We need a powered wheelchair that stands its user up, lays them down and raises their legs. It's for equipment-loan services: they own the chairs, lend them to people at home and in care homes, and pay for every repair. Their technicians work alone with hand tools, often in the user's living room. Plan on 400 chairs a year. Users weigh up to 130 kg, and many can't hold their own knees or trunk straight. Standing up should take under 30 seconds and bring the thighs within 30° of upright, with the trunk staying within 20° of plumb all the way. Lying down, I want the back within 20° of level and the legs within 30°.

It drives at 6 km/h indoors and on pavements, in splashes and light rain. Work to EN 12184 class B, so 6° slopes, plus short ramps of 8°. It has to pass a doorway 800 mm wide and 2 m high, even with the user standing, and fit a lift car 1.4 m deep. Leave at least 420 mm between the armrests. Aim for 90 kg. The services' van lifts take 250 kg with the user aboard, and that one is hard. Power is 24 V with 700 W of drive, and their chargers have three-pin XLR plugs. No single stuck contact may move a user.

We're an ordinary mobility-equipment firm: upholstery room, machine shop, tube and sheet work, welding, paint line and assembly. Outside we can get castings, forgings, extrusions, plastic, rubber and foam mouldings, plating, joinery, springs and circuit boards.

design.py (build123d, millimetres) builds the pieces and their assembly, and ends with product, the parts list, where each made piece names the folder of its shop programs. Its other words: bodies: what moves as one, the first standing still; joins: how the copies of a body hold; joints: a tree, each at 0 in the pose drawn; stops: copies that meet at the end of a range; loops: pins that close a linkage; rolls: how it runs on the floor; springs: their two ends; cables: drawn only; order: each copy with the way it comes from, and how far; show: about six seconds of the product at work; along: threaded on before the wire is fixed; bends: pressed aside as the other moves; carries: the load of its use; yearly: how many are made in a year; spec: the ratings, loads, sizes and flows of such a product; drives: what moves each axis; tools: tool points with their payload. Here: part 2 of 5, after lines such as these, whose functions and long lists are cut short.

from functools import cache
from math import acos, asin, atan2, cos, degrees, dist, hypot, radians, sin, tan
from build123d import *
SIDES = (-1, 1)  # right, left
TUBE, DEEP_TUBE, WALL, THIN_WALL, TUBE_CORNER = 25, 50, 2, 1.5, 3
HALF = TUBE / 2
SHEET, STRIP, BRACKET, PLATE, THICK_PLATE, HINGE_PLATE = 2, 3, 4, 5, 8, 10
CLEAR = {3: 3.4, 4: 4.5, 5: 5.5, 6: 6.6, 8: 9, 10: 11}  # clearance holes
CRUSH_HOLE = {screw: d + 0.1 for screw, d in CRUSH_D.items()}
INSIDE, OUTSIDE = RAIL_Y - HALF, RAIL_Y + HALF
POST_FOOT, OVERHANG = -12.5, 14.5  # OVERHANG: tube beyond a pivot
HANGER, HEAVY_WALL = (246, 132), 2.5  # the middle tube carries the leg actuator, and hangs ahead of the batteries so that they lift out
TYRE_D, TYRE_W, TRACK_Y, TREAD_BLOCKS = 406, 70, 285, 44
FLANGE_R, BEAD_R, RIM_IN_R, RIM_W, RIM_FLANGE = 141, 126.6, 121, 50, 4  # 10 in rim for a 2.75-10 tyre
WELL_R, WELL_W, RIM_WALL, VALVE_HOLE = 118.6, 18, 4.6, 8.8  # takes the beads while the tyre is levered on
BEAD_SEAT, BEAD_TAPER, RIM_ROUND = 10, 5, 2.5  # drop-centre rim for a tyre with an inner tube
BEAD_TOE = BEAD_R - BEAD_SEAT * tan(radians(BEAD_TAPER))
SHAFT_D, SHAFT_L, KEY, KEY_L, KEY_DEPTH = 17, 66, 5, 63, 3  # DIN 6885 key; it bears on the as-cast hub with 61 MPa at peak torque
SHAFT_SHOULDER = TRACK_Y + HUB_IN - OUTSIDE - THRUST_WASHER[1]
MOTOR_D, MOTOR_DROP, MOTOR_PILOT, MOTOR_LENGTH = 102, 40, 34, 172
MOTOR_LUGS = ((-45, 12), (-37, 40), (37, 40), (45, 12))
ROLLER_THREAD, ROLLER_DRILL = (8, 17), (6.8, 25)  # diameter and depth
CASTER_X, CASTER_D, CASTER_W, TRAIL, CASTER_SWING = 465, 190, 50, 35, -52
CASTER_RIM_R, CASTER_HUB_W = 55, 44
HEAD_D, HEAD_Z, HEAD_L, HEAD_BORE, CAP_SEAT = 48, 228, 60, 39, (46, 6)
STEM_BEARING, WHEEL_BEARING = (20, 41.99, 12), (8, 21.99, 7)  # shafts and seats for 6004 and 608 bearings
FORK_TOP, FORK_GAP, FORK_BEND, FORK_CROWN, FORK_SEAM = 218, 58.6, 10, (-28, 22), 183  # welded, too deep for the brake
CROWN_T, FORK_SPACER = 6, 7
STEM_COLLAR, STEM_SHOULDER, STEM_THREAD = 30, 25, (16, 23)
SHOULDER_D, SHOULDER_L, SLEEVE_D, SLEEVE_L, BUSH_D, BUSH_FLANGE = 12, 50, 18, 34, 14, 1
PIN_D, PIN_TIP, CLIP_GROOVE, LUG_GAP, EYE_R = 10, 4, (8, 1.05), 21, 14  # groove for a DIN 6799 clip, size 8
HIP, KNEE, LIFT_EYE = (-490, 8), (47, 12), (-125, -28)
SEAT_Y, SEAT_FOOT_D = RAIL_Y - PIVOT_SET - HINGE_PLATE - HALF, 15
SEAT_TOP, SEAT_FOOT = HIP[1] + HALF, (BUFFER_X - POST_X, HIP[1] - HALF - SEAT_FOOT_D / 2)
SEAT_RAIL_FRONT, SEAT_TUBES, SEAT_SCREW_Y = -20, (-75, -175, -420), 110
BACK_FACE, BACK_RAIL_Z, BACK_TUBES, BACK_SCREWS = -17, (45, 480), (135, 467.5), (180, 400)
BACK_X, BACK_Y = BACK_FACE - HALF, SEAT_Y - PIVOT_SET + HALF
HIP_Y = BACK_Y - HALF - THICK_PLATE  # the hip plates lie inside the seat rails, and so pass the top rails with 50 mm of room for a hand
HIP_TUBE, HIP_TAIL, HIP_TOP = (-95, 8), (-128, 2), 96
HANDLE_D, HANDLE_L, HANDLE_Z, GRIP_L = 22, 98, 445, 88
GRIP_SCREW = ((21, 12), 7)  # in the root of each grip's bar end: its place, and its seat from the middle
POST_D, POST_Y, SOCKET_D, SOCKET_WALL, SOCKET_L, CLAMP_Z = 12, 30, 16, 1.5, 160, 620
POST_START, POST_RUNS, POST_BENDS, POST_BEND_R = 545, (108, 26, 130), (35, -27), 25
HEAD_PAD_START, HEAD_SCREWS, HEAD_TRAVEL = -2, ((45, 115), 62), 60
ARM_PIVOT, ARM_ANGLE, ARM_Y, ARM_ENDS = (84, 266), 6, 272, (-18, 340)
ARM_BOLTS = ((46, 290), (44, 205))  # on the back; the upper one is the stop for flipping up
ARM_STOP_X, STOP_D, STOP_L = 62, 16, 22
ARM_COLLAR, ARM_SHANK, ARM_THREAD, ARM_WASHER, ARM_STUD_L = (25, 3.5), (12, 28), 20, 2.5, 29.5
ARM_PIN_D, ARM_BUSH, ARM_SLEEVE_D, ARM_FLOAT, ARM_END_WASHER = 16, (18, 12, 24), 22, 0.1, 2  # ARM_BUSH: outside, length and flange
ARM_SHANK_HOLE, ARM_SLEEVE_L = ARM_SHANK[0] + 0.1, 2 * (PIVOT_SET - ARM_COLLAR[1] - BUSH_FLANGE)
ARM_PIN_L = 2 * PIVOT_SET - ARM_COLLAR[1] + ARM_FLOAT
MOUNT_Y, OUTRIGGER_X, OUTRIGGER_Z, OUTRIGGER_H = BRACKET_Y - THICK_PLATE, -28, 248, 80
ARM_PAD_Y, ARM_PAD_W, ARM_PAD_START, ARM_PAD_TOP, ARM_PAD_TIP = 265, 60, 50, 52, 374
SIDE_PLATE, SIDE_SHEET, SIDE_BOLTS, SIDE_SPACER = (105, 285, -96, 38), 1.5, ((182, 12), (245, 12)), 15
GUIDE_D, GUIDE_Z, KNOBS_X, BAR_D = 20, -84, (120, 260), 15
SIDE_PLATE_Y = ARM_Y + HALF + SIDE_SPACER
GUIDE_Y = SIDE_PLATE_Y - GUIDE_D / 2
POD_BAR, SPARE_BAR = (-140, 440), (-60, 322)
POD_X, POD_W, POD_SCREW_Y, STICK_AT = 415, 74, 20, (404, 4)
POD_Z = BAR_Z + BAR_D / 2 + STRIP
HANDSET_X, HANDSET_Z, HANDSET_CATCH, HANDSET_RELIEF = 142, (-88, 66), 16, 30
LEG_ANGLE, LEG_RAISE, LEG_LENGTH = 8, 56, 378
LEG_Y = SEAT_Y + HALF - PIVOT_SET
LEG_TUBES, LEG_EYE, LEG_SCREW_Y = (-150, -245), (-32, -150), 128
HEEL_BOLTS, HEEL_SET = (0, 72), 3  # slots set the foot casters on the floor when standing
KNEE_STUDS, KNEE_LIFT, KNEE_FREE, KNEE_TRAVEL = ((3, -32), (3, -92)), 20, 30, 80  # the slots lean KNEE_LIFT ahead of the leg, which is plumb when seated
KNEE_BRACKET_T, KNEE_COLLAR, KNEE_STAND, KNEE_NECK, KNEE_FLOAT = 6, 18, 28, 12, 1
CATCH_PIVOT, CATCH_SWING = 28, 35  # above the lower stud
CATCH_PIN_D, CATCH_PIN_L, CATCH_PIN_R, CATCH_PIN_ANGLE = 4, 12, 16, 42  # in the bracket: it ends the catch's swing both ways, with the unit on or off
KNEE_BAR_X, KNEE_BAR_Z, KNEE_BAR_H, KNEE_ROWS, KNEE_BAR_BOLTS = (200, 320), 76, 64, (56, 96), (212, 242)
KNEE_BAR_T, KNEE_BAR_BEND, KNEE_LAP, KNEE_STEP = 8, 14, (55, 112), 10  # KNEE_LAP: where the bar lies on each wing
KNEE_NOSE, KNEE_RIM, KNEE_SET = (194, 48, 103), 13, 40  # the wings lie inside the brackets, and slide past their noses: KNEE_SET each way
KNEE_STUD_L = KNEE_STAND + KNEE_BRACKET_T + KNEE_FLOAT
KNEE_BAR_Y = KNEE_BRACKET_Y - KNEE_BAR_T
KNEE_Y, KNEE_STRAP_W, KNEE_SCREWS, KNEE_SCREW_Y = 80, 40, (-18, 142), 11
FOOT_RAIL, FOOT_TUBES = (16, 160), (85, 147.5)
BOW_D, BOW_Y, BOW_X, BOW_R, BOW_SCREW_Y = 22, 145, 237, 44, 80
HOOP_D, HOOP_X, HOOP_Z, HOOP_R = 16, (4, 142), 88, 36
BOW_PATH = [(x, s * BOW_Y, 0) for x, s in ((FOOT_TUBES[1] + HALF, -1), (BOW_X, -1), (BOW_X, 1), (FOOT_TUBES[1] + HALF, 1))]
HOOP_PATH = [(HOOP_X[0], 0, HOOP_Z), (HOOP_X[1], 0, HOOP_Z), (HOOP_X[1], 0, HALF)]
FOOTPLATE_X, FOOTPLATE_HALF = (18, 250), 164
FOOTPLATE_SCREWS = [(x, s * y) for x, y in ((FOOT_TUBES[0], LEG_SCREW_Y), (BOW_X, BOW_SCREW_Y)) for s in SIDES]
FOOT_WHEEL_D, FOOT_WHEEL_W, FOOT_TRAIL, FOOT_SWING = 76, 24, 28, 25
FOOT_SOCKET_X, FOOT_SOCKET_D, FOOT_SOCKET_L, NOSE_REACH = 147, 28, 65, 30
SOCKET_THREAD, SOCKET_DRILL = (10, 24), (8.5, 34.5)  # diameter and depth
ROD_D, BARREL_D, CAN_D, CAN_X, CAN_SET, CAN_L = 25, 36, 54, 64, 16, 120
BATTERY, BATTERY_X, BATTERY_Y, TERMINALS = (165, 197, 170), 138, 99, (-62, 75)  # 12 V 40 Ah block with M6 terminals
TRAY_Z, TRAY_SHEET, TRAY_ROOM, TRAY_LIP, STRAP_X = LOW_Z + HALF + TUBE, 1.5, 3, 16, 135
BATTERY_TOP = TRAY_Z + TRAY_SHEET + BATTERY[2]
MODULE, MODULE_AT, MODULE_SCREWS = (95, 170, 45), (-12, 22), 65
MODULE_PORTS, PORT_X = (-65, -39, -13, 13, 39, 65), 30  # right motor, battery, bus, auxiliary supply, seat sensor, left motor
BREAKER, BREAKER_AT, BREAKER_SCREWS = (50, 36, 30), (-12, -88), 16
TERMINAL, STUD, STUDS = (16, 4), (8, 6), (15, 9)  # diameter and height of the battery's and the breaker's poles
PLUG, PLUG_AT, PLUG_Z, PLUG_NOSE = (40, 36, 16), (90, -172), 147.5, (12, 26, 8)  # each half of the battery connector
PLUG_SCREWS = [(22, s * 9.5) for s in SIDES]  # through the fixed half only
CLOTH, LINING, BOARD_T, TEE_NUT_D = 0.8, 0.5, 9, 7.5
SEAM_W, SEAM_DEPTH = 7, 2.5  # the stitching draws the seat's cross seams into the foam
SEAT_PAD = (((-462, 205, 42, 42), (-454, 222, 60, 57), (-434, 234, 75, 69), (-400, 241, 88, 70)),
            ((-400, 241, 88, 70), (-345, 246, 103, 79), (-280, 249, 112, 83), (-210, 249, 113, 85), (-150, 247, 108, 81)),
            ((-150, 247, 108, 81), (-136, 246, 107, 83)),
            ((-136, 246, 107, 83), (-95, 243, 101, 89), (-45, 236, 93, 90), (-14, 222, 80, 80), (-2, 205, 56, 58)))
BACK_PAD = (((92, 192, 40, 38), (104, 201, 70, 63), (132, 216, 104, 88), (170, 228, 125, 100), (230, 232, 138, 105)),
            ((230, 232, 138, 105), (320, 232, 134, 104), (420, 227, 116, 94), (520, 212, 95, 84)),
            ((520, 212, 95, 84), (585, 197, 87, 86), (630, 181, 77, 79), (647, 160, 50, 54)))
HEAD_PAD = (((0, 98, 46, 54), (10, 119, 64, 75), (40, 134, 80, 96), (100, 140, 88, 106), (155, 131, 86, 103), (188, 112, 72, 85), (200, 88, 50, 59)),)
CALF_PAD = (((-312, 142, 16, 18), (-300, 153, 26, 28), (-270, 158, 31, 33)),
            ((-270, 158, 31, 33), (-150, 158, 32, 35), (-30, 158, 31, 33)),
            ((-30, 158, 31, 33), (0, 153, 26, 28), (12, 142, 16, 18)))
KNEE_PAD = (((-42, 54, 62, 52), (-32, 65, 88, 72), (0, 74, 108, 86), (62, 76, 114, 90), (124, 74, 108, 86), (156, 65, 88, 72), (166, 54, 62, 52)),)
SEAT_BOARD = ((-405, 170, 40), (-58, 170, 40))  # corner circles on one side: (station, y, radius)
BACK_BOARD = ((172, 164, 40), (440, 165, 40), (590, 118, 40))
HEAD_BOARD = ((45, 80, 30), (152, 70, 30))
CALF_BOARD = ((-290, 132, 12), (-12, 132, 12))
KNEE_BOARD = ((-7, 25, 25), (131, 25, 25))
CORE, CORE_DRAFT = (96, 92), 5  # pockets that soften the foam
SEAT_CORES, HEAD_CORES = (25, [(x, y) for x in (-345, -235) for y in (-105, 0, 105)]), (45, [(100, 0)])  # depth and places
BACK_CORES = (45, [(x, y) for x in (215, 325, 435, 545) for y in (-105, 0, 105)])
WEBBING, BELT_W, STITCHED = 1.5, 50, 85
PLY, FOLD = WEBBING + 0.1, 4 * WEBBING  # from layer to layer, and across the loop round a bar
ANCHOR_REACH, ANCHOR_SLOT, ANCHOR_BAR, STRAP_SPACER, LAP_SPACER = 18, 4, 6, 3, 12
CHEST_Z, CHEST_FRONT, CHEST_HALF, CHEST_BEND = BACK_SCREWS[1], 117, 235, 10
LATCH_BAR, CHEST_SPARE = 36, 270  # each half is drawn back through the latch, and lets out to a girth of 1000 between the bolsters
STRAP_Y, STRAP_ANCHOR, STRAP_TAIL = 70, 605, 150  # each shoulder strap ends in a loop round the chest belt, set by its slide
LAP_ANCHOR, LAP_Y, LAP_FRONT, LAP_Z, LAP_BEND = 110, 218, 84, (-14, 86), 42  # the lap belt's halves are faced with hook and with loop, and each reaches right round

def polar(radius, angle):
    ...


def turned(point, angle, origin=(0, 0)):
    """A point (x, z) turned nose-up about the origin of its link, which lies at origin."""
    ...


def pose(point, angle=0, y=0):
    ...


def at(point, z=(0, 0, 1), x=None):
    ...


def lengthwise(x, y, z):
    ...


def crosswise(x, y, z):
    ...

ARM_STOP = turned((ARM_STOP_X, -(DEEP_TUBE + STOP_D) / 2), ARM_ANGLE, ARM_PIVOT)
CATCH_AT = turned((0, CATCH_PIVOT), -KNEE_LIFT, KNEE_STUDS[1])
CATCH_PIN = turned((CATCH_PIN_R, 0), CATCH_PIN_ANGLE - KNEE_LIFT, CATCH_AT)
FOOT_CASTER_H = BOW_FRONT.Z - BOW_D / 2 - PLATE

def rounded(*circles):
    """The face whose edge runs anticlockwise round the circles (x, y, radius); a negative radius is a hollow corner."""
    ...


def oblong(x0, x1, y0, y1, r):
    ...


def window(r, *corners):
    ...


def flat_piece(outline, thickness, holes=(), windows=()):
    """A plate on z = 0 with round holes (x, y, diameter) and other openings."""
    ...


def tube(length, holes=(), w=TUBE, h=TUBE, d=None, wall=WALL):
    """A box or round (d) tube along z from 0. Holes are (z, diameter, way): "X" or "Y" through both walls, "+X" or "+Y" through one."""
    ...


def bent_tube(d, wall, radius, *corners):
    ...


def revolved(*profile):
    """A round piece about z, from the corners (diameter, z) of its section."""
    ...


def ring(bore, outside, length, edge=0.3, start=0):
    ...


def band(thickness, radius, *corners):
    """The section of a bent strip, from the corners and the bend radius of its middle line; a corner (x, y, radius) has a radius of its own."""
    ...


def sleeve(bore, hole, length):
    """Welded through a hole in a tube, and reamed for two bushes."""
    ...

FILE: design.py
def make_caster_stem():
    d, seat, (m, length) = STEM_BEARING[0], HEAD_Z - FORK_TOP, STEM_THREAD
    neck, top = seat + HEAD_L - 3, seat + HEAD_L + length
    return revolved((0, -CROWN_T), (d, -CROWN_T), (d, 0), (STEM_COLLAR, 0), (STEM_COLLAR, seat - 5), (STEM_SHOULDER, seat - 2), (STEM_SHOULDER, seat), (d, seat), (d, neck - 0.5), (d - 1, neck),
                    (m, neck), (m, top - 1.2), (m - 2.4, top), (0, top))


def make_stem_spacer():
    return ring(STEM_BEARING[0] + 0.25, STEM_SHOULDER - 1, HEAD_L - 2 * STEM_BEARING[2])


def make_hub_spacer():
    return ring(8.2, 12, CASTER_HUB_W - 2 * WHEEL_BEARING[2])


def make_fork_spacer():
    return ring(8.2, 12, FORK_SPACER, edge=0.6)


# ---------------------------------------------------------------- seat, back and armrests

def make_seat_rail():
    return tube(SEAT_RAIL_FRONT - HIP[0] + OVERHANG, [(OVERHANG, SLEEVE_D, "X")])


def make_seat_tube():
    half = SEAT_Y - HALF
    return tube(2 * half, [(half + s * SEAT_SCREW_Y, CRUSH_HOLE[6], "X") for s in SIDES])


def make_hinge_plate():
    outline = rounded((-95, HIP[1], 9), (0, 0, 16), (*KNEE, 15), (8, SEAT_TOP + 39, -40))
    return flat_piece(outline, HINGE_PLATE, [(0, 0, SHOULDER_D), (*KNEE, SHOULDER_D)])


def make_seat_lug():
    front, rear, low, high = SEAT_TUBES[0] - HALF, SEAT_TUBES[1] + HALF, HIP[1] - 9.5, HIP[1] + 9.5
    return flat_piece(rounded((rear, high, 0), (rear, low, 0), (*LIFT_EYE, EYE_R), (front, low, 0), (front, high, 0)), PLATE, [(*LIFT_EYE, PIN_D + 0.2)])


def make_seat_foot():
    return tube(OUTSIDE - SEAT_Y + HALF, d=SEAT_FOOT_D)


def make_hip_plate():
    outline = rounded((*HIP_TAIL, 6), (*HIP_TUBE, 19), (0, 0, 17), (BACK_X, HIP_TOP, 9), (-75, 71, -20), (*HIP_TUBE, 21))
    return flat_piece(outline, THICK_PLATE, [(0, 0, SHOULDER_D)], [window(5, (-74, 6), (-24, 1), (-44, 36))])  # lightened


def make_hip_tube():
    return tube(2 * HIP_Y, wall=HEAVY_WALL)


def make_back_rail():
    return tube(BACK_RAIL_Z[1] - BACK_RAIL_Z[0], [(z - BACK_RAIL_Z[0], CRUSH_HOLE[6], "X") for z in BACK_SCREWS])


def make_back_tube():
    return tube(2 * (BACK_Y - HALF), wall=THIN_WALL)


def make_push_handle():
    return tube(HANDLE_L, d=HANDLE_D, wall=THIN_WALL)


def make_head_socket():
    return tube(SOCKET_L, [(CLAMP_Z - BACK_RAIL_Z[1], CLEAR[6], "+X")], d=SOCKET_D, wall=SOCKET_WALL)


def post_corners():
    """The headrest post's middle line, (x, z) from its lower end."""
    corners, lean = [(0, 0)], 0
    for k, run in enumerate(POST_RUNS):
        run += sum(POST_BEND_R * tan(radians(abs(a) / 2)) for a in POST_BENDS[max(k - 1, 0):k + 1])
        corners.append(turned((0, run), -lean, corners[-1]))
        lean += (*POST_BENDS, 0)[k]
    return corners


def make_head_post():
    return bent_tube(POST_D, SOCKET_WALL, POST_BEND_R, *[(x, 0, z) for x, z in post_corners()])


def make_head_plate():
    (low, high), y = HEAD_SCREWS
    return flat_piece(oblong(low - 14, high + 14, -y - 14, y + 14, 10), STRIP, [(x, s * y, CLEAR[6]) for x in (low, high) for s in SIDES],
                      [oblong(low, high, 12 - POST_Y, POST_Y - 12, 8), *[oblong(low + 12, high - 12, s * (y - 7) - 12, s * (y - 7) + 12, 8) for s in SIDES]])  # lightened


def make_outrigger():
    return flat_piece(Face.make_rect(MOUNT_Y - BACK_Y - HALF, OUTRIGGER_H), THICK_PLATE)


def make_arm_mount():
    low, high = OUTRIGGER_Z - OUTRIGGER_H / 2, OUTRIGGER_Z + OUTRIGGER_H / 2
    outline = rounded((OUTRIGGER_X + 2, high + 2, 4), (OUTRIGGER_X + 2, low - 2, 4), (*ARM_BOLTS[1], 12), (*ARM_BOLTS[0], 12))
    return flat_piece(outline, THICK_PLATE, [(x, z, 8) for x, z in ARM_BOLTS], [oblong(OUTRIGGER_X + 20, 32, low + 12, high - 12, 10)])  # lightened


def make_arm_bracket():
    outline = rounded((*ARM_BOLTS[0], 13), (*ARM_BOLTS[1], 13), (*ARM_STOP, 16), (*ARM_PIVOT, 24))
    return flat_piece(outline, HINGE_PLATE, [*[(x, z, CLEAR[8]) for x, z in ARM_BOLTS], *[(x, z, ARM_SHANK_HOLE) for x, z in (ARM_PIVOT, ARM_STOP)]])


def collar_stud(d, *end):
    """z = 0 is the collar's face on the bracket; the threaded shank goes through it."""
    (collar, high), (m, length) = ARM_COLLAR, ARM_SHANK
    return revolved((0, -length), (m - 2.4, -length), (m, 1.2 - length), (m, 0), (collar, 0), (collar, high), (d + 1.4, high), (d, high + 0.7), *end)


def make_arm_pin():
    d, end, (m, tapped_to), (core, tip) = ARM_PIN_D - 0.02, ARM_PIN_L, ROLLER_THREAD, ROLLER_DRILL
    return collar_stud(d, (d, end - 0.5), (d - 1, end), (m, end), (m, end - tapped_to), (core, end - tapped_to), (core, end - tip + 2), (0, end - tip))


def make_arm_stud():
    return collar_stud(STOP_D, (STOP_D, ARM_STUD_L - 1), (STOP_D - 2, ARM_STUD_L), (0, ARM_STUD_L))


def make_arm_sleeve():
    return sleeve(ARM_BUSH[0], ARM_SLEEVE_D, ARM_SLEEVE_L)


def make_arm_stop():
    return ring(8.2, STOP_D, STOP_L)


def make_arm_tube():
    with BuildPart() as arm:
        add(tube(ARM_ENDS[1] - ARM_ENDS[0], [(-ARM_ENDS[0], ARM_SLEEVE_D, "X")], h=DEEP_TUBE, wall=THIN_WALL))
        with Locations(*[at((0, z, x - ARM_ENDS[0]), (1, 0, 0)) for x, z in SIDE_BOLTS]):
            Cylinder(CRUSH_HOLE[6] / 2, TUBE, mode=Mode.SUBTRACT)
    return arm.part


def make_arm_pad():
    seat, nose = DEEP_TUBE / 2, ARM_ENDS[1]
    with BuildPart() as pad:
        with BuildSketch():
            add(rounded((ARM_PAD_START + 14, 0, 14), (nose - 32, -24, 14), (ARM_PAD_TIP - 16, -8, 16), (nose - 36, -8, 56), (nose - 100, ARM_PAD_TOP - 28, 28), (ARM_PAD_START + 14, ARM_PAD_TOP - 16, 14)))
        extrude(amount=ARM_PAD_W / 2, both=True)
        fillet([e for e in pad.edges() if abs(abs(e.center().Z) - ARM_PAD_W / 2) < 1e-6], 10)
        with Locations((nose, seat)):
            Box(2 * nose, 2 * DEEP_TUBE, 2 * ARM_PAD_W, align=(Align.MAX, Align.MAX, Align.CENTER), mode=Mode.SUBTRACT)  # lies on the tube and caps its end
    return pad.part


def make_side_plate():
    return flat_piece(oblong(*SIDE_PLATE, 10), SIDE_SHEET, [(x, z, CLEAR[6]) for x, z in (*SIDE_BOLTS, (HANDSET_X, HANDSET_CATCH))])


def make_side_spacer():
    return ring(CLEAR[6], 12, SIDE_SPACER)


def make_guide_rib():
    """Across the arm, x outward from its tube's middle: it wraps the tube's side and underside, and saddles the guide."""
    low, flat, out, guide = -DEEP_TUBE / 2, HALF - TUBE_CORNER, SIDE_PLATE_Y - ARM_Y, GUIDE_Y - ARM_Y
    half, rise = polar(GUIDE_D / 2, 45)
    left, right = [(guide + s * half, GUIDE_Z + rise) for s in SIDES]
    with BuildPart() as rib:
        with BuildSketch():
            with BuildLine():
                Polyline(right, (out, low - 20), (out, low + 10), (HALF + 5, 18), (HALF, 18), (HALF, low), (-flat, low), (-flat, low - 5), left)
                ThreePointArc(left, (guide, GUIDE_Z + GUIDE_D / 2), right)
            make_face()
        extrude(amount=STRIP)
    return rib.part


def make_bar_guide():
    return tube(SIDE_PLATE[1] - SIDE_PLATE[0] - 10, [(x - SIDE_PLATE[0], CLEAR[6], "+Y") for x in KNOBS_X], d=GUIDE_D)


def make_pod_bar():
    return tube(POD_BAR[1] - POD_BAR[0], d=BAR_D)


def make_spare_bar():
    return tube(SPARE_BAR[1] - SPARE_BAR[0], d=BAR_D)


def make_pod_plate():
    return flat_piece(oblong(-28, 28, -30, 30, 8), STRIP, [(0, s * POD_SCREW_Y, CLEAR[5]) for s in SIDES])


# ---------------------------------------------------------------- legs, feet and knees

def make_leg_rail():
    knee = LEG_LENGTH + OVERHANG
    with BuildPart() as rail:
        add(tube(knee + OVERHANG, [(knee, SLEEVE_D, "Y"), *[(OVERHANG + z, CRUSH_HOLE[8], "Y") for z in HEEL_BOLTS]], wall=THIN_WALL))
        with Locations(*[crosswise(x, 0, knee + z) for x, z in KNEE_STUDS]):
            Cylinder((KNEE_NECK + 0.1) / 2, TUBE, mode=Mode.SUBTRACT)
    return rail.part


def make_leg_tube():
    half = LEG_Y - HALF
    return tube(2 * half, [(half + s * LEG_SCREW_Y, CRUSH_HOLE[6], "Y") for s in SIDES], wall=THIN_WALL)


def make_leg_lug():
    foot = -HALF - LEG_EYE[0]
    return flat_piece(rounded((foot, -9.5, 0), (foot, 9.5, 0), (0, 0, EYE_R - 1)), PLATE, [(0, 0, PIN_D + 0.2)])


def make_knee_mount():
    """A stud, welded through the leg rail; the bracket's slot drops over its neck."""
    d, end, (m, tapped_to), (core, tip) = KNEE_NECK, KNEE_STUD_L, ROLLER_THREAD, ROLLER_DRILL
    return revolved((0, -TUBE), (d - 1, -TUBE), (d, 0.5 - TUBE), (d, 0), (KNEE_COLLAR, 0), (KNEE_COLLAR, KNEE_STAND - 1), (KNEE_COLLAR - 2, KNEE_STAND), (d, KNEE_STAND),
                    (d, end), (m, end), (m, end - tapped_to), (core, end - tapped_to), (core, end - tip + 2), (0, end - tip))


def make_heel_plate():
    bolts = [turned((0, z), LEG_ANGLE) for z in HEEL_BOLTS]
    outline = rounded((3, -1, 13), (38, -5, 8), (18, HOOP_Z + 3, 8), (bolts[1][0] - 2, HOOP_Z - 2, 13))
    slots = [rounded(*[(*turned((0, z + e * HEEL_SET), LEG_ANGLE), 4.2) for e in SIDES]) for z in HEEL_BOLTS]
    return flat_piece(outline, BRACKET, windows=slots)


def make_foot_rail():
    return tube(FOOT_RAIL[1] - FOOT_RAIL[0])


def make_foot_bow():
    with BuildPart() as bow:
        add(bent_tube(BOW_D, THIN_WALL, BOW_R, *BOW_PATH))
        with Locations(*[(BOW_X, s * BOW_SCREW_Y) for s in SIDES]):
            Cylinder(CRUSH_HOLE[6] / 2, 2 * BOW_D, mode=Mode.SUBTRACT)
    return bow.part


def make_foot_hoop():
    return bent_tube(HOOP_D, SOCKET_WALL, HOOP_R, *HOOP_PATH)


def make_foot_socket():
    d, top, (m, tapped_to), (core, tip) = FOOT_SOCKET_D, FOOT_SOCKET_L, SOCKET_THREAD, SOCKET_DRILL
    return revolved((m, 0), (d - 1, 0), (d, 0.5), (d, top - 3), (d - 6, top), (0, top), (0, tip), (core, tip - 2.5), (core, tapped_to), (m, tapped_to))


def make_nose_plate():
    return flat_piece(rounded((-NOSE_REACH - 6, 26, 6), (-NOSE_REACH - 6, -26, 6), (0, 0, 16)), PLATE, [(0, 0, 10.4)])


def make_footplate():
    (heel, toe), y = FOOTPLATE_X, FOOTPLATE_HALF
    with BuildPart() as plate:
        with BuildSketch():
            add(rounded((heel + 10, 10 - y, 10), (toe - 25, 25 - y, 25), (toe - 25, y - 25, 25), (heel + 10, y - 10, 10)))
            with Locations((heel - 18, 0)):
                Circle(48, mode=Mode.SUBTRACT)  # scallop between the heels
            with Locations(*FOOTPLATE_SCREWS):
                Circle(CLEAR[6] / 2, mode=Mode.SUBTRACT)
        extrude(amount=STRIP)
    return plate.part


def make_knee_bracket():
    top, (upper, lower), half = KNEE_BAR_Z + KNEE_BAR_H / 2, KNEE_STUDS, KNEE_NECK / 2 + 0.2
    by = lambda stud, ahead, up, r=0: (*turned((ahead, up), -KNEE_LIFT, stud), r)
    outline = rounded(by(upper, 0, 6, 17), by(upper, -12, -12, 4), by(lower, -10, -12, 4), by(lower, 14, -12, 4), KNEE_NOSE,
                      (286, top - 10, 10), (167, top - 8, 8), (135, 46, -20))
    slots = [rounded(by(stud, 0, -0.2, half), by(stud, 0, -12, half)) for stud in KNEE_STUDS]
    mouths = [rounded(*[by(stud, *corner) for corner in ((half, -10), (-half, -10), (-half - 3, -16), (-60, -16), (-60, -100), (half, -100))]) for stud in KNEE_STUDS]
    truss = [window(4, (40, -19), (40, -49), (98, -54), (148, -10), (150, 16)), window(4, (40, -60), (40, -91), (96, -77), (96, -65)),
             window(4, (110, -72), (206, -43), (159, -22), (112, -62))]
    first, last = KNEE_BAR_BOLTS[0] - KNEE_SET, KNEE_BAR_BOLTS[1] + KNEE_SET
    with BuildSketch() as openings:
        Polygon((163, -9), (300, -70), (300, 36), (166, 36), align=None)
        with Locations(KNEE_NOSE[:2]):
            Circle(KNEE_NOSE[2] - KNEE_RIM, mode=Mode.INTERSECT)
        fillet(openings.vertices(), 4)
        with Locations(*[((first + last) / 2, z) for z in KNEE_ROWS]):
            Rectangle(last - first, 4.4)  # narrower than the bolts, which sit in its notches and so set the knee depth
            with GridLocations(KNEE_STEP, 0, (last - first) // KNEE_STEP + 1, 1):
                Circle(CLEAR[6] / 2)
    return flat_piece(outline, KNEE_BRACKET_T, [(*CATCH_AT, 6), (*CATCH_PIN, CATCH_PIN_D)], [*truss, *slots, *mouths, openings.sketch])


def make_knee_catch():
    """From its pivot. The finger tab's weight holds the slot's end on the bracket's pin, with the hook in the lower stud's way."""
    r, ends = KNEE_COLLAR / 2 + 0.3, (CATCH_PIN_ANGLE - CATCH_SWING, CATCH_PIN_ANGLE)
    with BuildPart() as catch:
        with BuildSketch():
            add(rounded((0, 0, 8), (-4, -CATCH_PIVOT - r - 1.7, 2), (15, -CATCH_PIVOT - 30, 3), (14, -10, 4)))  # the slope under the hook rides over the stud
            add(rounded((0, 0, 8), (48, 6, 8)))
            add(rounded((0, 0, 8), *[(*polar(CATCH_PIN_R, angle), 7) for angle in ends]))
            SlotArc(Edge.make_circle(CATCH_PIVOT, start_angle=220, end_angle=268), 2 * r, mode=Mode.SUBTRACT)
            add(oblong(-3, r, -CATCH_PIVOT - r, r + 1.7 - CATCH_PIVOT, 2), mode=Mode.SUBTRACT)  # a square seat: a pull on the unit can't swing the hook
            inset = degrees(0.4 / CATCH_PIN_R)  # the slot is 0.4 wider a side than its pin, and ends on it
            SlotArc(Edge.make_circle(CATCH_PIN_R, start_angle=ends[0] + inset, end_angle=ends[1] - inset), CATCH_PIN_D + 0.8, mode=Mode.SUBTRACT)
            Circle(3.15, mode=Mode.SUBTRACT)
        extrude(amount=STRIP)
    return catch.part


def make_knee_wing():
    (rear, front), t, y = KNEE_BAR_X, KNEE_BAR_T, KNEE_BAR_Y + KNEE_BAR_T / 2
    with BuildPart() as wing:
        extrude(band(t, KNEE_BAR_BEND + t / 2, (front - t / 2, KNEE_LAP[0]), (front - t / 2, y), (rear, y)), amount=KNEE_BAR_H / 2, both=True)
        with BuildSketch(Plane.XZ):
            with Locations(*[(x, z - KNEE_BAR_Z) for x in KNEE_BAR_BOLTS for z in KNEE_ROWS]):
                Circle(CLEAR[6] / 2)
            with Locations(*[(front - 52, z) for z in (-20, 0, 20)]):
                RectangleRounded(24, 12, 4)
        extrude(amount=2 * y, both=True, mode=Mode.SUBTRACT)
        with BuildSketch(Plane.YZ.offset(front)):
            with Locations(*[(KNEE_Y + across, z - KNEE_BAR_Z) for z, across in KNEE_NUTS[2:]]):
                Circle(CLEAR[6] / 2)
            with Locations(*[(146, z) for z in (-20, 0, 20)]):
                RectangleRounded(48, 12, 4)
        extrude(amount=-t, mode=Mode.SUBTRACT)
    return wing.part


def make_knee_bar():
    holes = [(s * KNEE_Y + across, z - KNEE_BAR_Z, CLEAR[6]) for s in SIDES for z, across in KNEE_NUTS[2:]]
    return flat_piece(oblong(-KNEE_LAP[1], KNEE_LAP[1], -KNEE_BAR_H / 2, KNEE_BAR_H / 2, 4), KNEE_BAR_T, holes, [oblong(s * 22 - 11, s * 22 + 11, -12, 12, 6) for s in SIDES])


def make_knee_strap():
    low, high = KNEE_SCREWS
    slots = [oblong(a, b, -7, 7, 4) for a, b in ((low + 16, KNEE_ROWS[0] - 16), (KNEE_ROWS[1] + 16, high - 12))]
    return flat_piece(oblong(low - 18, high + 18, -KNEE_STRAP_W / 2, KNEE_STRAP_W / 2, 8), STRIP, [(z, y, CLEAR[6]) for z, y in KNEE_NUTS], slots)


# ---------------------------------------------------------------- upholstery: board, moulded foam, and a leathercloth cover that a sewn lining closes behind

def pad_section(x, half, side, middle, inset, bolsters):
    """Across a pad: two side walls and the middle panel, with seams, and maybe bolsters, between them."""
    out = lambda a, b: Vector(0, (b - a).Z, (a - b).Y)
    foot, seam, valley, crest = Vector(x, half, 0), Vector(x, half - 0.14 * side, side), Vector(x, 0.65 * half - 21, middle - 0.04 * half), Vector(x, 0, middle)
    bolster = [(seam + valley) / 2 + out(seam, valley) * 0.12 * (seam - valley).normalized().Y, valley] if bolsters else []
    line = [foot, (foot + seam) / 2 + out(foot, seam) * 0.025, seam, *bolster, crest]
    normals = [out(a, b).normalized() for a, b in zip(line, line[1:])]
    left = [foot - Vector(0, inset, inset), *[p - (a + b) * inset / (1 + a.dot(b)) for p, a, b in zip(line[1:], normals, normals[1:])]]
    points = [*left, crest - Vector(0, 0, inset), *[Vector(x, -p.Y, p.Z) for p in reversed(left)]]
    return Wire([*[Edge.make_three_point_arc(*points[k:k + 3]) for k in range(0, len(points) - 1, 2)], Edge.make_line(points[-1], points[0])])


@cache
def pad_body(panels, inset):
    ends = {panels[0][0][0]: inset, panels[-1][-1][0]: -inset}
    bolsters = any(side > middle for rows in panels for *_, side, middle in rows)
    stitched = panels == SEAT_PAD
    with BuildPart() as body:
        for rows in panels:
            first, last = rows[0][0], rows[-1][0]
            shift = {first: SEAM_W / 2 * stitched, last: -SEAM_W / 2 * stitched, **ends}
            add(Solid.make_loft([pad_section(x + shift.get(x, 0), *sizes, inset, bolsters) for x, *sizes in rows]))
            if stitched and first not in ends:
                _, half, side, middle = rows[0]
                add(Solid.make_loft([pad_section(first + k * SEAM_W / 2, half, side, middle - SEAM_DEPTH * (k == 0), inset, bolsters) for k in (-1, 0, 1)], ruled=True))
    return body.part


def board_outline(corners, room=0):
    return rounded(*[(x, -y, r + room) for x, y, r in corners], *[(x, y, r + room) for x, y, r in reversed(corners)])


def pad_board(corners, nuts):
    return flat_piece(board_outline(corners), BOARD_T, [(x, y, TEE_NUT_D) for x, y in nuts])


def pad_hollow(corners, depth=0, cores=()):
    """The room for the board, and the pockets over it."""
    with BuildPart() as hollow:
        extrude(board_outline(corners), amount=BOARD_T)
        if cores:
            with BuildSketch(Plane.XY.offset(BOARD_T)), Locations(*cores):
                RectangleRounded(*CORE, 15)
            extrude(amount=depth, taper=CORE_DRAFT)
    return hollow.part


def pad_foam(panels, *hollow):
    with BuildPart() as foam:
        add(pad_body(panels, CLOTH))
        split(bisect_by=Plane.XY)
        add(pad_hollow(*hollow), mode=Mode.SUBTRACT)
    return foam.part


def pad_cover(panels):
    with BuildPart() as cover:
        add(pad_body(panels, 0))
        add(pad_body(panels, CLOTH), mode=Mode.SUBTRACT)
    return cover.part


def pad_lining(panels, nuts):
    """Sewn to the cover's edge all round, and clamped between board and frame."""
    rim = section(pad_body(panels, CLOTH / 2), Plane.XY).face().outer_wire()
    corners = [edge @ (k / steps) for edge in rim.order_edges() for steps in [1 if edge.length - (edge @ 1 - edge @ 0).length < 0.01 else 8 + int(edge.length / 12)] for k in range(steps)]
    return flat_piece(Face(Wire.make_polygon(sorted(corners, key=lambda p: atan2(p.Y, p.X - rim.center(CenterOf.MASS).X)))), LINING, [(x, y, TEE_NUT_D) for x, y in nuts])


SEAT_NUTS = [(x, s * SEAT_SCREW_Y) for x in SEAT_TUBES[::2] for s in SIDES]
BACK_NUTS = [(z, s * y) for z, y in ((BACK_SCREWS[0], BACK_Y), (BACK_SCREWS[1], BACK_Y), (STRAP_ANCHOR, STRAP_Y)) for s in SIDES]
HEAD_NUTS = [(x, s * HEAD_SCREWS[1]) for x in HEAD_SCREWS[0] for s in SIDES]
CALF_NUTS = [(z, s * LEG_SCREW_Y) for z in LEG_TUBES for s in SIDES]
KNEE_NUTS = [*[(z, 0) for z in KNEE_SCREWS], *[(z, s * KNEE_SCREW_Y) for z in KNEE_ROWS for s in SIDES]]


def make_seat_board():
    return pad_board(SEAT_BOARD, SEAT_NUTS)


def make_seat_foam():
    return pad_foam(SEAT_PAD, SEAT_BOARD, *SEAT_CORES)


def make_seat_cover():
    return pad_cover(SEAT_PAD)


def make_seat_lining():
    return pad_lining(SEAT_PAD, SEAT_NUTS)


def make_back_board():
    return pad_board(BACK_BOARD, BACK_NUTS)


def make_back_foam():
    return pad_foam(BACK_PAD, BACK_BOARD, *BACK_CORES)


def make_back_cover():
    return pad_cover(BACK_PAD)


def make_back_lining():
    return pad_lining(BACK_PAD, BACK_NUTS)


def make_head_board():
    return pad_board(HEAD_BOARD, HEAD_NUTS)


def make_head_foam():
    return pad_foam(HEAD_PAD, HEAD_BOARD, *HEAD_CORES)


def make_head_cover():
    return pad_cover(HEAD_PAD)


def make_head_lining():
    return pad_lining(HEAD_PAD, HEAD_NUTS)


def make_calf_board():
    return pad_board(CALF_BOARD, CALF_NUTS)


def make_calf_foam():
    return pad_foam(CALF_PAD, CALF_BOARD)


def make_calf_cover():
    return pad_cover(CALF_PAD)


def make_calf_lining():
    return pad_lining(CALF_PAD, CALF_NUTS)


def make_knee_board():
    return pad_board(KNEE_BOARD, KNEE_NUTS)


def make_knee_foam():
    return pad_foam(KNEE_PAD, KNEE_BOARD)


def make_knee_cover():
    return pad_cover(KNEE_PAD)


def make_knee_lining():
    return pad_lining(KNEE_PAD, KNEE_NUTS)


# ---------------------------------------------------------------- belts

def anchor(screw, leg=5):
    half, end = BELT_W / 2 + 1, ANCHOR_REACH + ANCHOR_BAR
    y = half + leg - 4
    outline = rounded((0, 0, 11), (13, -y, 4), (end - 4, -y, 4), (end - 4, y, 4), (13, y, 4))
    return flat_piece(outline, STRIP, [(0, 0, CLEAR[screw])], [oblong(ANCHOR_REACH - ANCHOR_SLOT, ANCHOR_REACH, -half, half, 1)])


def make_belt_anchor():
    return anchor(6)


def make_lap_anchor():
    return anchor(8, leg=8)


def make_strap_spacer():
    return washer(6.4, 18, STRAP_SPACER)


def make_lap_spacer():
    """Welded behind the back rail, and tapped for the anchor's screw."""
    return ring(8, 16, LAP_SPACER)


def doubled(corners, side, length):
    """Corners (x, y, radius) of webbing that starts at a bar, with its end taken round that bar and laid back on its left (side 1) or right for length."""
    points = [Vector(c[:2]) for c in corners]
    ways = [(b - a).normalized() for a, b in zip(points, points[1:])]
    outs = [Vector(-w.Y, w.X) * side for w in ways]
    tail = [(points[0] + ways[0] * along + outs[0] * out, r) for along, out, r in (
        (-0.9, 0, 1.5 * WEBBING), (-0.9, FOLD, 1.5 * WEBBING), (ANCHOR_BAR + 2, FOLD, 4), (ANCHOR_BAR + 11, PLY, 4))]
    k = 0
    while length > (run := (points[k + 1] - points[k]).length):
        length, k = length - run, k + 1
        tail.append((points[k] + (outs[k - 1] + outs[k]) * PLY / (1 + outs[k - 1].dot(outs[k])), corners[k][2] + (PLY if outs[k - 1].dot(ways[k]) < 0 else -PLY)))
    tail.append((points[k] + ways[k] * length + outs[k] * PLY, 0))
    return [*[(p.X, p.Y, r) for p, r in reversed(tail)], *corners[1:]]


def belt(width, corners, flank=None):
    """Webbing along the corners, its width along z; flank is its outline from the side."""
    with BuildPart() as webbing:
        extrude(band(WEBBING, None, *corners), amount=width / 2, both=True)
        if flank:
            extrude(Plane.XZ * flank, amount=OUTSIDE, both=True, mode=Mode.INTERSECT)
    return webbing.part


CHEST_REAR = BACK_X - HALF - STRIP / 2 + FOLD / 2
CHEST_PATH = ((CHEST_REAR, BACK_Y + ANCHOR_REACH), (CHEST_REAR, CHEST_HALF), (CHEST_FRONT - 44, CHEST_HALF - 5), (CHEST_FRONT, CHEST_HALF - 19))

BUCKLE_TURN = degrees(atan2(CHEST_PATH[-1][0] - CHEST_PATH[-2][0], CHEST_PATH[-2][1] - CHEST_PATH[-1][1])) / 2
STRAP_TOP = BACK_PAD[-1][-1][0] + WEBBING
STRAP_SLOPE = ((CHEST_FRONT - PLY, CHEST_Z + 46), (68, STRAP_TOP - 22))
STRAP_LEAN = degrees(atan2(STRAP_SLOPE[0][0] - STRAP_SLOPE[1][0], STRAP_SLOPE[1][1] - STRAP_SLOPE[0][1]))
LAP_REAR = CHEST_REAR - LAP_SPACER


def chest_half(s):
    corners = [(x, s * y, CHEST_BEND) for x, y in (*CHEST_PATH, (CHEST_FRONT, LATCH_BAR))]
    return belt(BELT_W, doubled(doubled(corners, s, STITCHED)[::-1], -s, CHEST_SPARE))


def make_chest_belt():
    return chest_half(1)


def make_chest_flap():
    return chest_half(-1)


def make_shoulder_strap():
    rear, low, front = BACK_FACE - STRAP_SPACER - STRIP / 2 + FOLD / 2, CHEST_Z - STRAP_TAIL, CHEST_FRONT + FOLD + PLY
    over = [(rear, STRAP_ANCHOR + ANCHOR_REACH), (rear, STRAP_TOP), (46, STRAP_TOP), *STRAP_SLOPE[::-1]]
    loop = [(STRAP_SLOPE[0][0], low), (front, low), (front, CHEST_Z + 30), *[turned((PLY, up), STRAP_LEAN, STRAP_SLOPE[0]) for up in (16, 70)]]
    return belt(BELT_W, doubled([(x, z, 3.5) for x, z in (*over, *loop)], 1, STITCHED))


def lap_half(s):
    """From its anchor behind the rail on side s, round the cushion, across the front and back along the far side; the left half lies inside the right."""
    (low, high), bend, inner = LAP_Z, LAP_FRONT - LAP_BEND - 2, s > 0
    rear, slope, tail_low, tail_high = LAP_REAR - 2 * FOLD, BACK_FACE - HALF, LAP_ANCHOR - BELT_W / 2, LAP_ANCHOR + BELT_W / 2
    flank = Face(Wire.make_polygon([(rear, tail_low), (slope, tail_low), (bend, low), (LAP_FRONT + 2, low), (LAP_FRONT + 2, high), (bend, high), (slope, tail_high), (rear, tail_high)]))
    near, far = (LAP_Y, -LAP_Y) if inner else (-LAP_Y - WEBBING, LAP_Y + PLY + WEBBING)
    front, radius = LAP_FRONT - WEBBING * inner, LAP_BEND - WEBBING * inner
    corners = [(LAP_REAR, s * (BACK_Y + ANCHOR_REACH), 0), (LAP_REAR, near, CHEST_BEND - 2), (front, near, radius), (front, far, radius), (slope - HALF, far, 0)]
    return belt(3 * tail_high, doubled(corners, s, STITCHED), flank)


def make_lap_belt():
    return lap_half(1)


def make_lap_flap():
    return lap_half(-1)


# ---------------------------------------------------------------- bought units

def make_gearmotor():
    """Offset spur gearmotor with a brake on its tail; z = 0 is the mounting face"""
    with BuildPart() as case:
        extrude(rounded((0, 0, 40), (0, -MOTOR_DROP, MOTOR_D / 2)), amount=-34)
        for x, y in MOTOR_LUGS:
            extrude(rounded((0, 0, 14), (x, y, 8)), amount=-16)
        for d, start, end in ((MOTOR_D - 2, 34, 122), (MOTOR_D - 12, 122, 132), (80, 132, MOTOR_LENGTH)):  # can, brush end, brake
            with BuildSketch(Plane.XY.offset(-start)), Locations((0, -MOTOR_DROP)):
                Circle(d / 2)
            extrude(amount=start - end)
        with Locations((0, 26 - MOTOR_DROP, -MOTOR_LENGTH - 2)):
            Box(12, 68, 4)  # freewheel lever
        Cylinder(MOTOR_PILOT / 2, 8, align=(Align.CENTER, Align.CENTER, Align.MIN))
        add(revolved((0, -26.2), (26.2, -26.2), (26.2, -15.8), (20.1, -15.8), (20.1, 8), (0, 8)), mode=Mode.SUBTRACT)
        with Locations(*[(x, y, -8) for x, y in MOTOR_LUGS]):
            Cylinder(3, 16, mode=Mode.SUBTRACT)
    return case.part


def make_drive_shaft():
    end, d = SHAFT_SHOULDER + SHAFT_L, SHAFT_D - 0.02
    with BuildPart() as shaft:
        add(revolved((0, -26), (26, -26), (26, -16), (20, -16), (20, SHAFT_SHOULDER), (d, SHAFT_SHOULDER), (d, end - 1), (d - 2, end), (8, end), (8, end - 24), (0, end - 24)))
        with BuildSketch(Plane((SHAFT_D / 2 - KEY_DEPTH, 0, end - SHAFT_L / 2), (0, 0, 1), (1, 0, 0))):
            SlotOverall(KEY_L, KEY - 0.02)  # P9
        extrude(amount=KEY, mode=Mode.SUBTRACT)
    return shaft.part


def make_key():
    return flat_piece(rounded(((KEY - KEY_L) / 2, 0, KEY / 2), ((KEY_L - KEY) / 2, 0, KEY / 2)), KEY)


def make_valve():
    groove, wall = VALVE_HOLE + 0.6, -RIM_WALL  # squeezed in its hole
    return revolved((0, -30), (7.7, -30), (7.7, -18), (11, wall - 3), (groove, wall - 0.3), (groove, 0), (11, 0), (12, 3), (0, 3))


def make_tyre():
    """Drawn solid"""
    r, w, well, bead, toe = TYRE_D / 2, TYRE_W / 2, RIM_W / 2 - RIM_FLANGE, BEAD_R - 0.4, BEAD_TOE - 0.4
    with BuildPart() as tyre:
        with BuildSketch(Plane.XZ):
            with BuildLine():
                Polyline((FLANGE_R + 1, -RIM_W / 2), (FLANGE_R + 0.5, -well), (bead, -well), (toe, BEAD_SEAT - well), (toe, well - BEAD_SEAT), (bead, well), (FLANGE_R + 0.5, well), (FLANGE_R + 1, RIM_W / 2))
                for e in SIDES:
                    ThreePointArc((FLANGE_R + 1, e * RIM_W / 2), (r - 38, e * w), (r - 17, e * (w - 4)))
                ThreePointArc((r - 17, 4 - w), (r, 0), (r - 17, w - 4))
            make_face()
            with Locations(*[(r, e * 7) for e in SIDES]):
                Rectangle(8, 3, mode=Mode.SUBTRACT)
        revolve(axis=Axis.Z)
        for e in SIDES:
            with PolarLocations(0, TREAD_BLOCKS, start_angle=e * 90 / TREAD_BLOCKS), Locations(Pos(r - 7, 0, e * 24) * Rot(0, -e * 38, 0) * Rot(e * 20, 0, 0)):
                Box(12, 6, 28, mode=Mode.SUBTRACT)
    return tyre.part


def make_caster_hub():
    _, seat, deep = WHEEL_BEARING
    end, rim = CASTER_HUB_W / 2, 2 * CASTER_RIM_R
    half = ((16, end - deep), (seat, end - deep), (seat, end), (32, end), (36, 6), (rim - 18, 6), (rim - 14, 19), (rim, 19))
    with BuildPart() as hub:
        add(revolved(*half, *[(d, -z) for d, z in reversed(half)]))
        with BuildSketch():
            for k in range(3):
                SlotArc(Edge.make_circle(32, start_angle=120 * k, end_angle=120 * k + 58), 23)
        extrude(amount=end, both=True, mode=Mode.SUBTRACT)
    return hub.part


def make_caster_tyre():
    r, w = CASTER_D / 2, CASTER_W / 2
    with BuildPart() as tyre:
        with BuildSketch(Plane.XZ):
            add(rounded((CASTER_RIM_R, 19, 0), (CASTER_RIM_R, -19, 0), (r - 22, 22 - w, 22), (r - 22, w - 22, 22)))
            with Locations(*[(r - abs(z) / 7, z) for z in (-12, -5, 5, 12)]):
                Rectangle(5, 2, mode=Mode.SUBTRACT)
        revolve(axis=Axis.Z)
    return tyre.part


def make_foot_stem():
    return revolved((0, -15), (16, -15), (16, -11), (10, -11), (10, -6), (26, -6), (26, 0), (10, 0), (10, 20), (0, 20))


def make_foot_fork():
    """A one-sided fork; z = 0 is the stem's mounting face."""
    drop, y = FOOT_CASTER_H - FOOT_WHEEL_D / 2, FOOT_WHEEL_W / 2 + 0.3
    with BuildPart() as fork:
        add(revolved((0, -17), (27, -17), (27, -6.1), (0, -6.1)))
        extrude(Plane.XZ.offset(y) * rounded((-FOOT_TRAIL, -drop, 9), (0, 16 - drop, 11), (2, -17, 10), (-4, -17, 8)), amount=6)
        with Locations((0, -y, -12.5)):
            Box(18, 8, 9)
        with Locations(crosswise(-FOOT_TRAIL, 0, -drop)):
            Cylinder(4, 2 * FOOT_WHEEL_W, mode=Mode.SUBTRACT)
        add(revolved((0, -15.1), (16.1, -15.1), (16.1, -10.9), (10.1, -10.9), (10.1, -6), (0, -6)), mode=Mode.SUBTRACT)
    return fork.part


def make_foot_axle():
    y = FOOT_WHEEL_W / 2 + 0.3
    with BuildPart() as axle:
        add(revolved((0, -y - 10), (10, -y - 10), (17, -y - 7), (17, -y - 6), (8, -y - 6), (8, y), (18, y), (18, y + 3), (0, y + 3)))
        with BuildSketch(Plane.XY.offset(-y - 10)):
            RegularPolygon(2.5, 6, major_radius=False)
        extrude(amount=2.5, mode=Mode.SUBTRACT)
    return axle.part


def make_foot_wheel():
    w = FOOT_WHEEL_W / 2
    with BuildPart() as wheel:
        with BuildSketch(Plane.XZ):
            add(rounded((4.05, w, 0), (4.05, -w, 0), (FOOT_WHEEL_D / 2 - w, 0, w)))
            with Locations(*[(18, e * w) for e in SIDES]):
                Rectangle(8, 5, mode=Mode.SUBTRACT)
        revolve(axis=Axis.Z)
    return wheel.part


def actuator_case(shut, stroke, turn, aside):
    """Worm-drive linear actuator along x from its base pin; the motor stands square to the barrel, turned about it."""
    mouth, clock = shut - 32, Rot(turn, 0, 0)
    with BuildPart() as case:
        extrude(Plane.XZ * rounded((0, 0, 12), (34, -12, 0), (34, 12, 0)), amount=(LUG_GAP - 1) / 2, both=True)
        with Locations(lengthwise(0, 0, 0)):
            add(revolved((0, 30), (44, 30), (54, 38), (54, 92), (44, 104), (BARREL_D, 108), (BARREL_D, mouth - 16), (BARREL_D + 3, mouth - 16), (BARREL_D + 3, mouth - 2), (BARREL_D - 1, mouth), (0, mouth)))
        with Locations(clock * Pos(CAN_X, aside, 0)):
            add(revolved((0, -29), (30, -29), (40, -22), (42, 18), (CAN_D + 3, 24), (CAN_D + 3, 34), (CAN_D, 34), (CAN_D, CAN_L - 6), (CAN_D - 10, CAN_L), (0, CAN_L)))
        with Locations(lengthwise(mouth, 0, 0)):
            add(revolved((0, -30 - stroke), (31, -30 - stroke), (31, -14), (ROD_D + 0.1, -14), (ROD_D + 0.1, 0), (0, 0)), mode=Mode.SUBTRACT)
        with Locations(crosswise(0, 0, 0)):
            Cylinder(PIN_D / 2 + 0.03, LUG_GAP, mode=Mode.SUBTRACT)
    return case.part


def actuator_rod(stroke):
    """The push tube with its nut, from the eye toward -x."""
    with BuildPart() as rod:
        extrude(Plane.XZ * rounded((0, 0, 11), (-26, 7, 0), (-26, -7, 0)), amount=(LUG_GAP - 1) / 2, both=True)
        with Locations(lengthwise(0, 0, 0)):
            add(revolved((0, -62 - stroke), (30.8, -62 - stroke), (30.8, -46 - stroke), (ROD_D, -46 - stroke), (ROD_D, -24), (0, -24)))
        with Locations(crosswise(0, 0, 0)):
            Cylinder(PIN_D / 2 + 0.03, LUG_GAP, mode=Mode.SUBTRACT)
    return rod.part


def block(size, corner, tapped=(), d=5, deep=10):
    """A moulded case on z = 0, with tapped holes in its underside."""
    with BuildPart() as case:
        Box(*size, align=(Align.CENTER, Align.CENTER, Align.MIN))
        fillet(case.edges().filter_by(Axis.Z), corner)
        chamfer(case.edges().group_by(Axis.Z)[-1], corner / 3)
        for x, y in tapped:
            with Locations((x, y, deep / 2)):
                Cylinder(d / 2, deep, mode=Mode.SUBTRACT)
    return case.part


def make_battery():
    length, width, height = BATTERY
    with BuildPart() as battery:
        add(block((length - 2, width - 2, height - 10), 6))
        with Locations((0, 0, height - 22)):
            add(block((length, width, 22), 6))
        with Locations(*[(TERMINALS[0], e * TERMINALS[1], height) for e in SIDES]):
            Cylinder(TERMINAL[0] / 2, 2 * TERMINAL[1])  # M6 terminals with their bolts
        with Locations(*[(0, e * 62, height) for e in SIDES]):
            Box(90, 50, 36, mode=Mode.SUBTRACT)
            Box(90, 14, 5, align=(Align.CENTER, Align.CENTER, Align.MAX))  # carrying grips in the lid
    return battery.part


def make_battery_strap():
    r, low = 2 * TRAY_SHEET, TRAY_Z
    y = BATTERY_Y + BATTERY[1] / 2 + TRAY_ROOM + TRAY_SHEET - r
    with BuildPart() as strap:
        with BuildSketch(Plane.YZ):
            for grow, mode in ((WEBBING, Mode.ADD), (0, Mode.SUBTRACT)):
                corners = ((-y, low + r), (y, low + r), (y, low + TRAY_LIP), (y - 4, BATTERY_TOP - r), (4 - y, BATTERY_TOP - r), (-y, low + TRAY_LIP))
                add(rounded(*[(a, b, r + grow) for a, b in corners]), mode=mode)
        extrude(amount=12.5, both=True)
        with Locations((0, 0, BATTERY_TOP + 4.5)):
            Box(30, 44, 9)  # cam buckle
    return strap.part


def make_drive_module():
    with BuildPart() as module:
        add(block(MODULE, 9, [(0, e * MODULE_SCREWS) for e in SIDES]))
        with Locations((-14, 0, MODULE[2])), GridLocations(0, 12, 1, 12):
            Box(50, 5, 6, mode=Mode.SUBTRACT)  # cooling ribs
        with Locations(*[(PORT_X, y, MODULE[2]) for y in MODULE_PORTS]):
            Box(16, 18, 12)  # keyed sockets with their plugs
    return module.part


def make_breaker():
    with BuildPart() as breaker:
        add(block(BREAKER, 5, [(e * BREAKER_SCREWS, 0) for e in SIDES]))
        with Locations(*[(STUDS[0], e * STUDS[1], BREAKER[2]) for e in SIDES]):
            Cylinder(STUD[0] / 2, 2 * STUD[1])
        with Locations((-12, 0, BREAKER[2])):
            Cylinder(5, 10)  # trips it by hand
        with Locations((2, 0, BREAKER[2])):
            Box(5, 28, 8)  # reset lever
    return breaker.part


def boot(d, height):
    """Stretched over a pole, with the lead leaving at its top."""
    return revolved((d - 0.6, 0), (d + 3, 0), (d + 3, height + 2), (9, height + 8), (6.2, height + 8), (6.2, height + 1), (d - 0.6, height + 1))


def make_cable_clip():
    """Stuck on at z = 0; two 5 mm leads pass along x."""
    with BuildPart() as clip:
        Box(19, 19, 1.5, align=(Align.CENTER, Align.CENTER, Align.MIN))
        Box(8, 19, 9, align=(Align.CENTER, Align.CENTER, Align.MIN))
        with Locations((0, 0, 4.5)):
            Box(8, 16, 6, mode=Mode.SUBTRACT)
    return clip.part


def make_socket():
    """The fixed half, from the parting toward +x."""
    with BuildPart() as socket:
        with Locations((PLUG[0] / 2, 0, 0)):
            add(block(PLUG, 3))
        with Locations((PLUG_NOSE[0] / 2, 0, PLUG[2] / 2)):
            Box(*PLUG_NOSE, mode=Mode.SUBTRACT)
        with Locations(*PLUG_SCREWS):
            Hole(CLEAR[4] / 2)
    return socket.part


def make_plug():
    """The battery's half, which pulls out toward -x."""
    with BuildPart() as plug:
        with Locations((-PLUG[0] / 2, 0, 0)):
            add(block(PLUG, 3))
        with Locations((PLUG_NOSE[0] / 2, 0, PLUG[2] / 2)):
            Box(*PLUG_NOSE)
        with Locations((-PLUG[0] / 2, 0, PLUG[2] / 2)), GridLocations(6, PLUG[1], 4, 2):
            Box(3, 2, PLUG[2], mode=Mode.SUBTRACT)  # finger grips
    return plug.part


def make_pod():
    x, z = STICK_AT
    with BuildPart() as pod:
        side = rounded((384, POD_Z + 10, 10), (446, POD_Z + 10, 10), (487, -34, -26), (520, 26, 12), (507, 38, 11), (417, 62, -50), (388, -2, 14))
        extrude(Plane.XZ * side, amount=POD_W / 2, both=True)
        fillet([e for e in pod.edges() if abs(abs(e.center().Y) - POD_W / 2) < 1e-6], 8)
        with Locations(pose((474, 35), 26)):
            Box(44, 48, 5, mode=Mode.SUBTRACT)  # display
        with Locations(*[pose((435, 16), 18, y) for y in (-18, 0, 18)]):
            Cylinder(6, 5)  # power, horn and speed keys
        with Locations(at((457, 0, -46), (1, 0, -0.2))):
            Cylinder(10, 16, mode=Mode.SUBTRACT)  # three-pin XLR charging socket
        with Locations(*[pose((445, -13), 36, s * POD_W / 2) for s in SIDES]):
            Box(180, 1.6, 1.2, mode=Mode.SUBTRACT)  # seam between the two shells
        with Locations(at((505, 0, 4), (0.5, 0, -0.9))):
            Cylinder(6, 12, mode=Mode.SUBTRACT)  # screw well under the display
        with Locations((x, 0, z)):
            Sphere(14.1, mode=Mode.SUBTRACT)
            Cone(8, 22, 16, align=(Align.CENTER, Align.CENTER, Align.MIN), mode=Mode.SUBTRACT)
        with Locations(*[(POD_X, s * POD_SCREW_Y, POD_Z + 5) for s in SIDES]):
            Cylinder(2.5, 10, mode=Mode.SUBTRACT)
    return pod.part


def make_joystick():
    with BuildPart() as stick:
        Sphere(14)
        add(revolved((0, 0), (10, 0), (10, 17), (36, 19), (24, 23), (32, 27), (20, 31), (36, 36), (14, 42), (17, 66), (11, 72), (0, 72)))
    return stick.part


def make_handset():
    """Its z = 0 lies on the side plate, and its hook passes over the plate's top edge."""
    (low, high), edge = HANDSET_Z, SIDE_PLATE[3]
    with BuildPart() as handset:
        extrude(rounded((0, low + 21, 21), (17, high - 8, 8), (-17, high - 8, 8)), amount=18)
        fillet(handset.edges().group_by(Axis.Z)[-1], 4)
        with Locations((0, 0, 18)), GridLocations(20, 19, 2, 6):
            Cylinder(6.5, 2)
        with Locations(at((0, low, 9), (0, -1, 0))):
            add(revolved((0, -3), (14, -3), (10, 8), (7, HANDSET_RELIEF), (0, HANDSET_RELIEF)))  # the lead's strain relief
        with Locations((0, edge + 2, -(SIDE_SHEET + 2) / 2)):
            Box(24, 4, SIDE_SHEET + 2)
        with Locations((0, edge - 12, -SIDE_SHEET - 1)):
            Box(24, 32, 2)
        with Locations((0, HANDSET_CATCH, -SIDE_SHEET)):
            Cone(3.2, 2, 0.6, align=(Align.CENTER, Align.CENTER, Align.MIN))  # clicks into a hole in the plate
    return handset.part


def make_push_grip():
    bore = HANDLE_D - 0.6  # stretched over the tube
    with BuildPart() as grip:
        add(revolved((bore, 0), (32, 0), (32, 22), (28, 24), (31, GRIP_L - 8), (26, GRIP_L), (0, GRIP_L), (0, GRIP_L - 4), (bore, GRIP_L - 4)))
        with Locations(at((0, 0, 12), (1, 0, 0))):
            add(revolved((0, 12), (17, 12), (18, 26), (25, 40), (24, 76), (16, 84), (0, 84)))
        (x, z), y = GRIP_SCREW
        with Locations(*[at((x, e * y, z), (0, e, 0)) for e in SIDES]):
            Cylinder(5, 5, align=(Align.CENTER, Align.CENTER, Align.MIN), mode=Mode.SUBTRACT)
            Cylinder(2.5, 2 * y + 2, mode=Mode.SUBTRACT)
    return grip.part
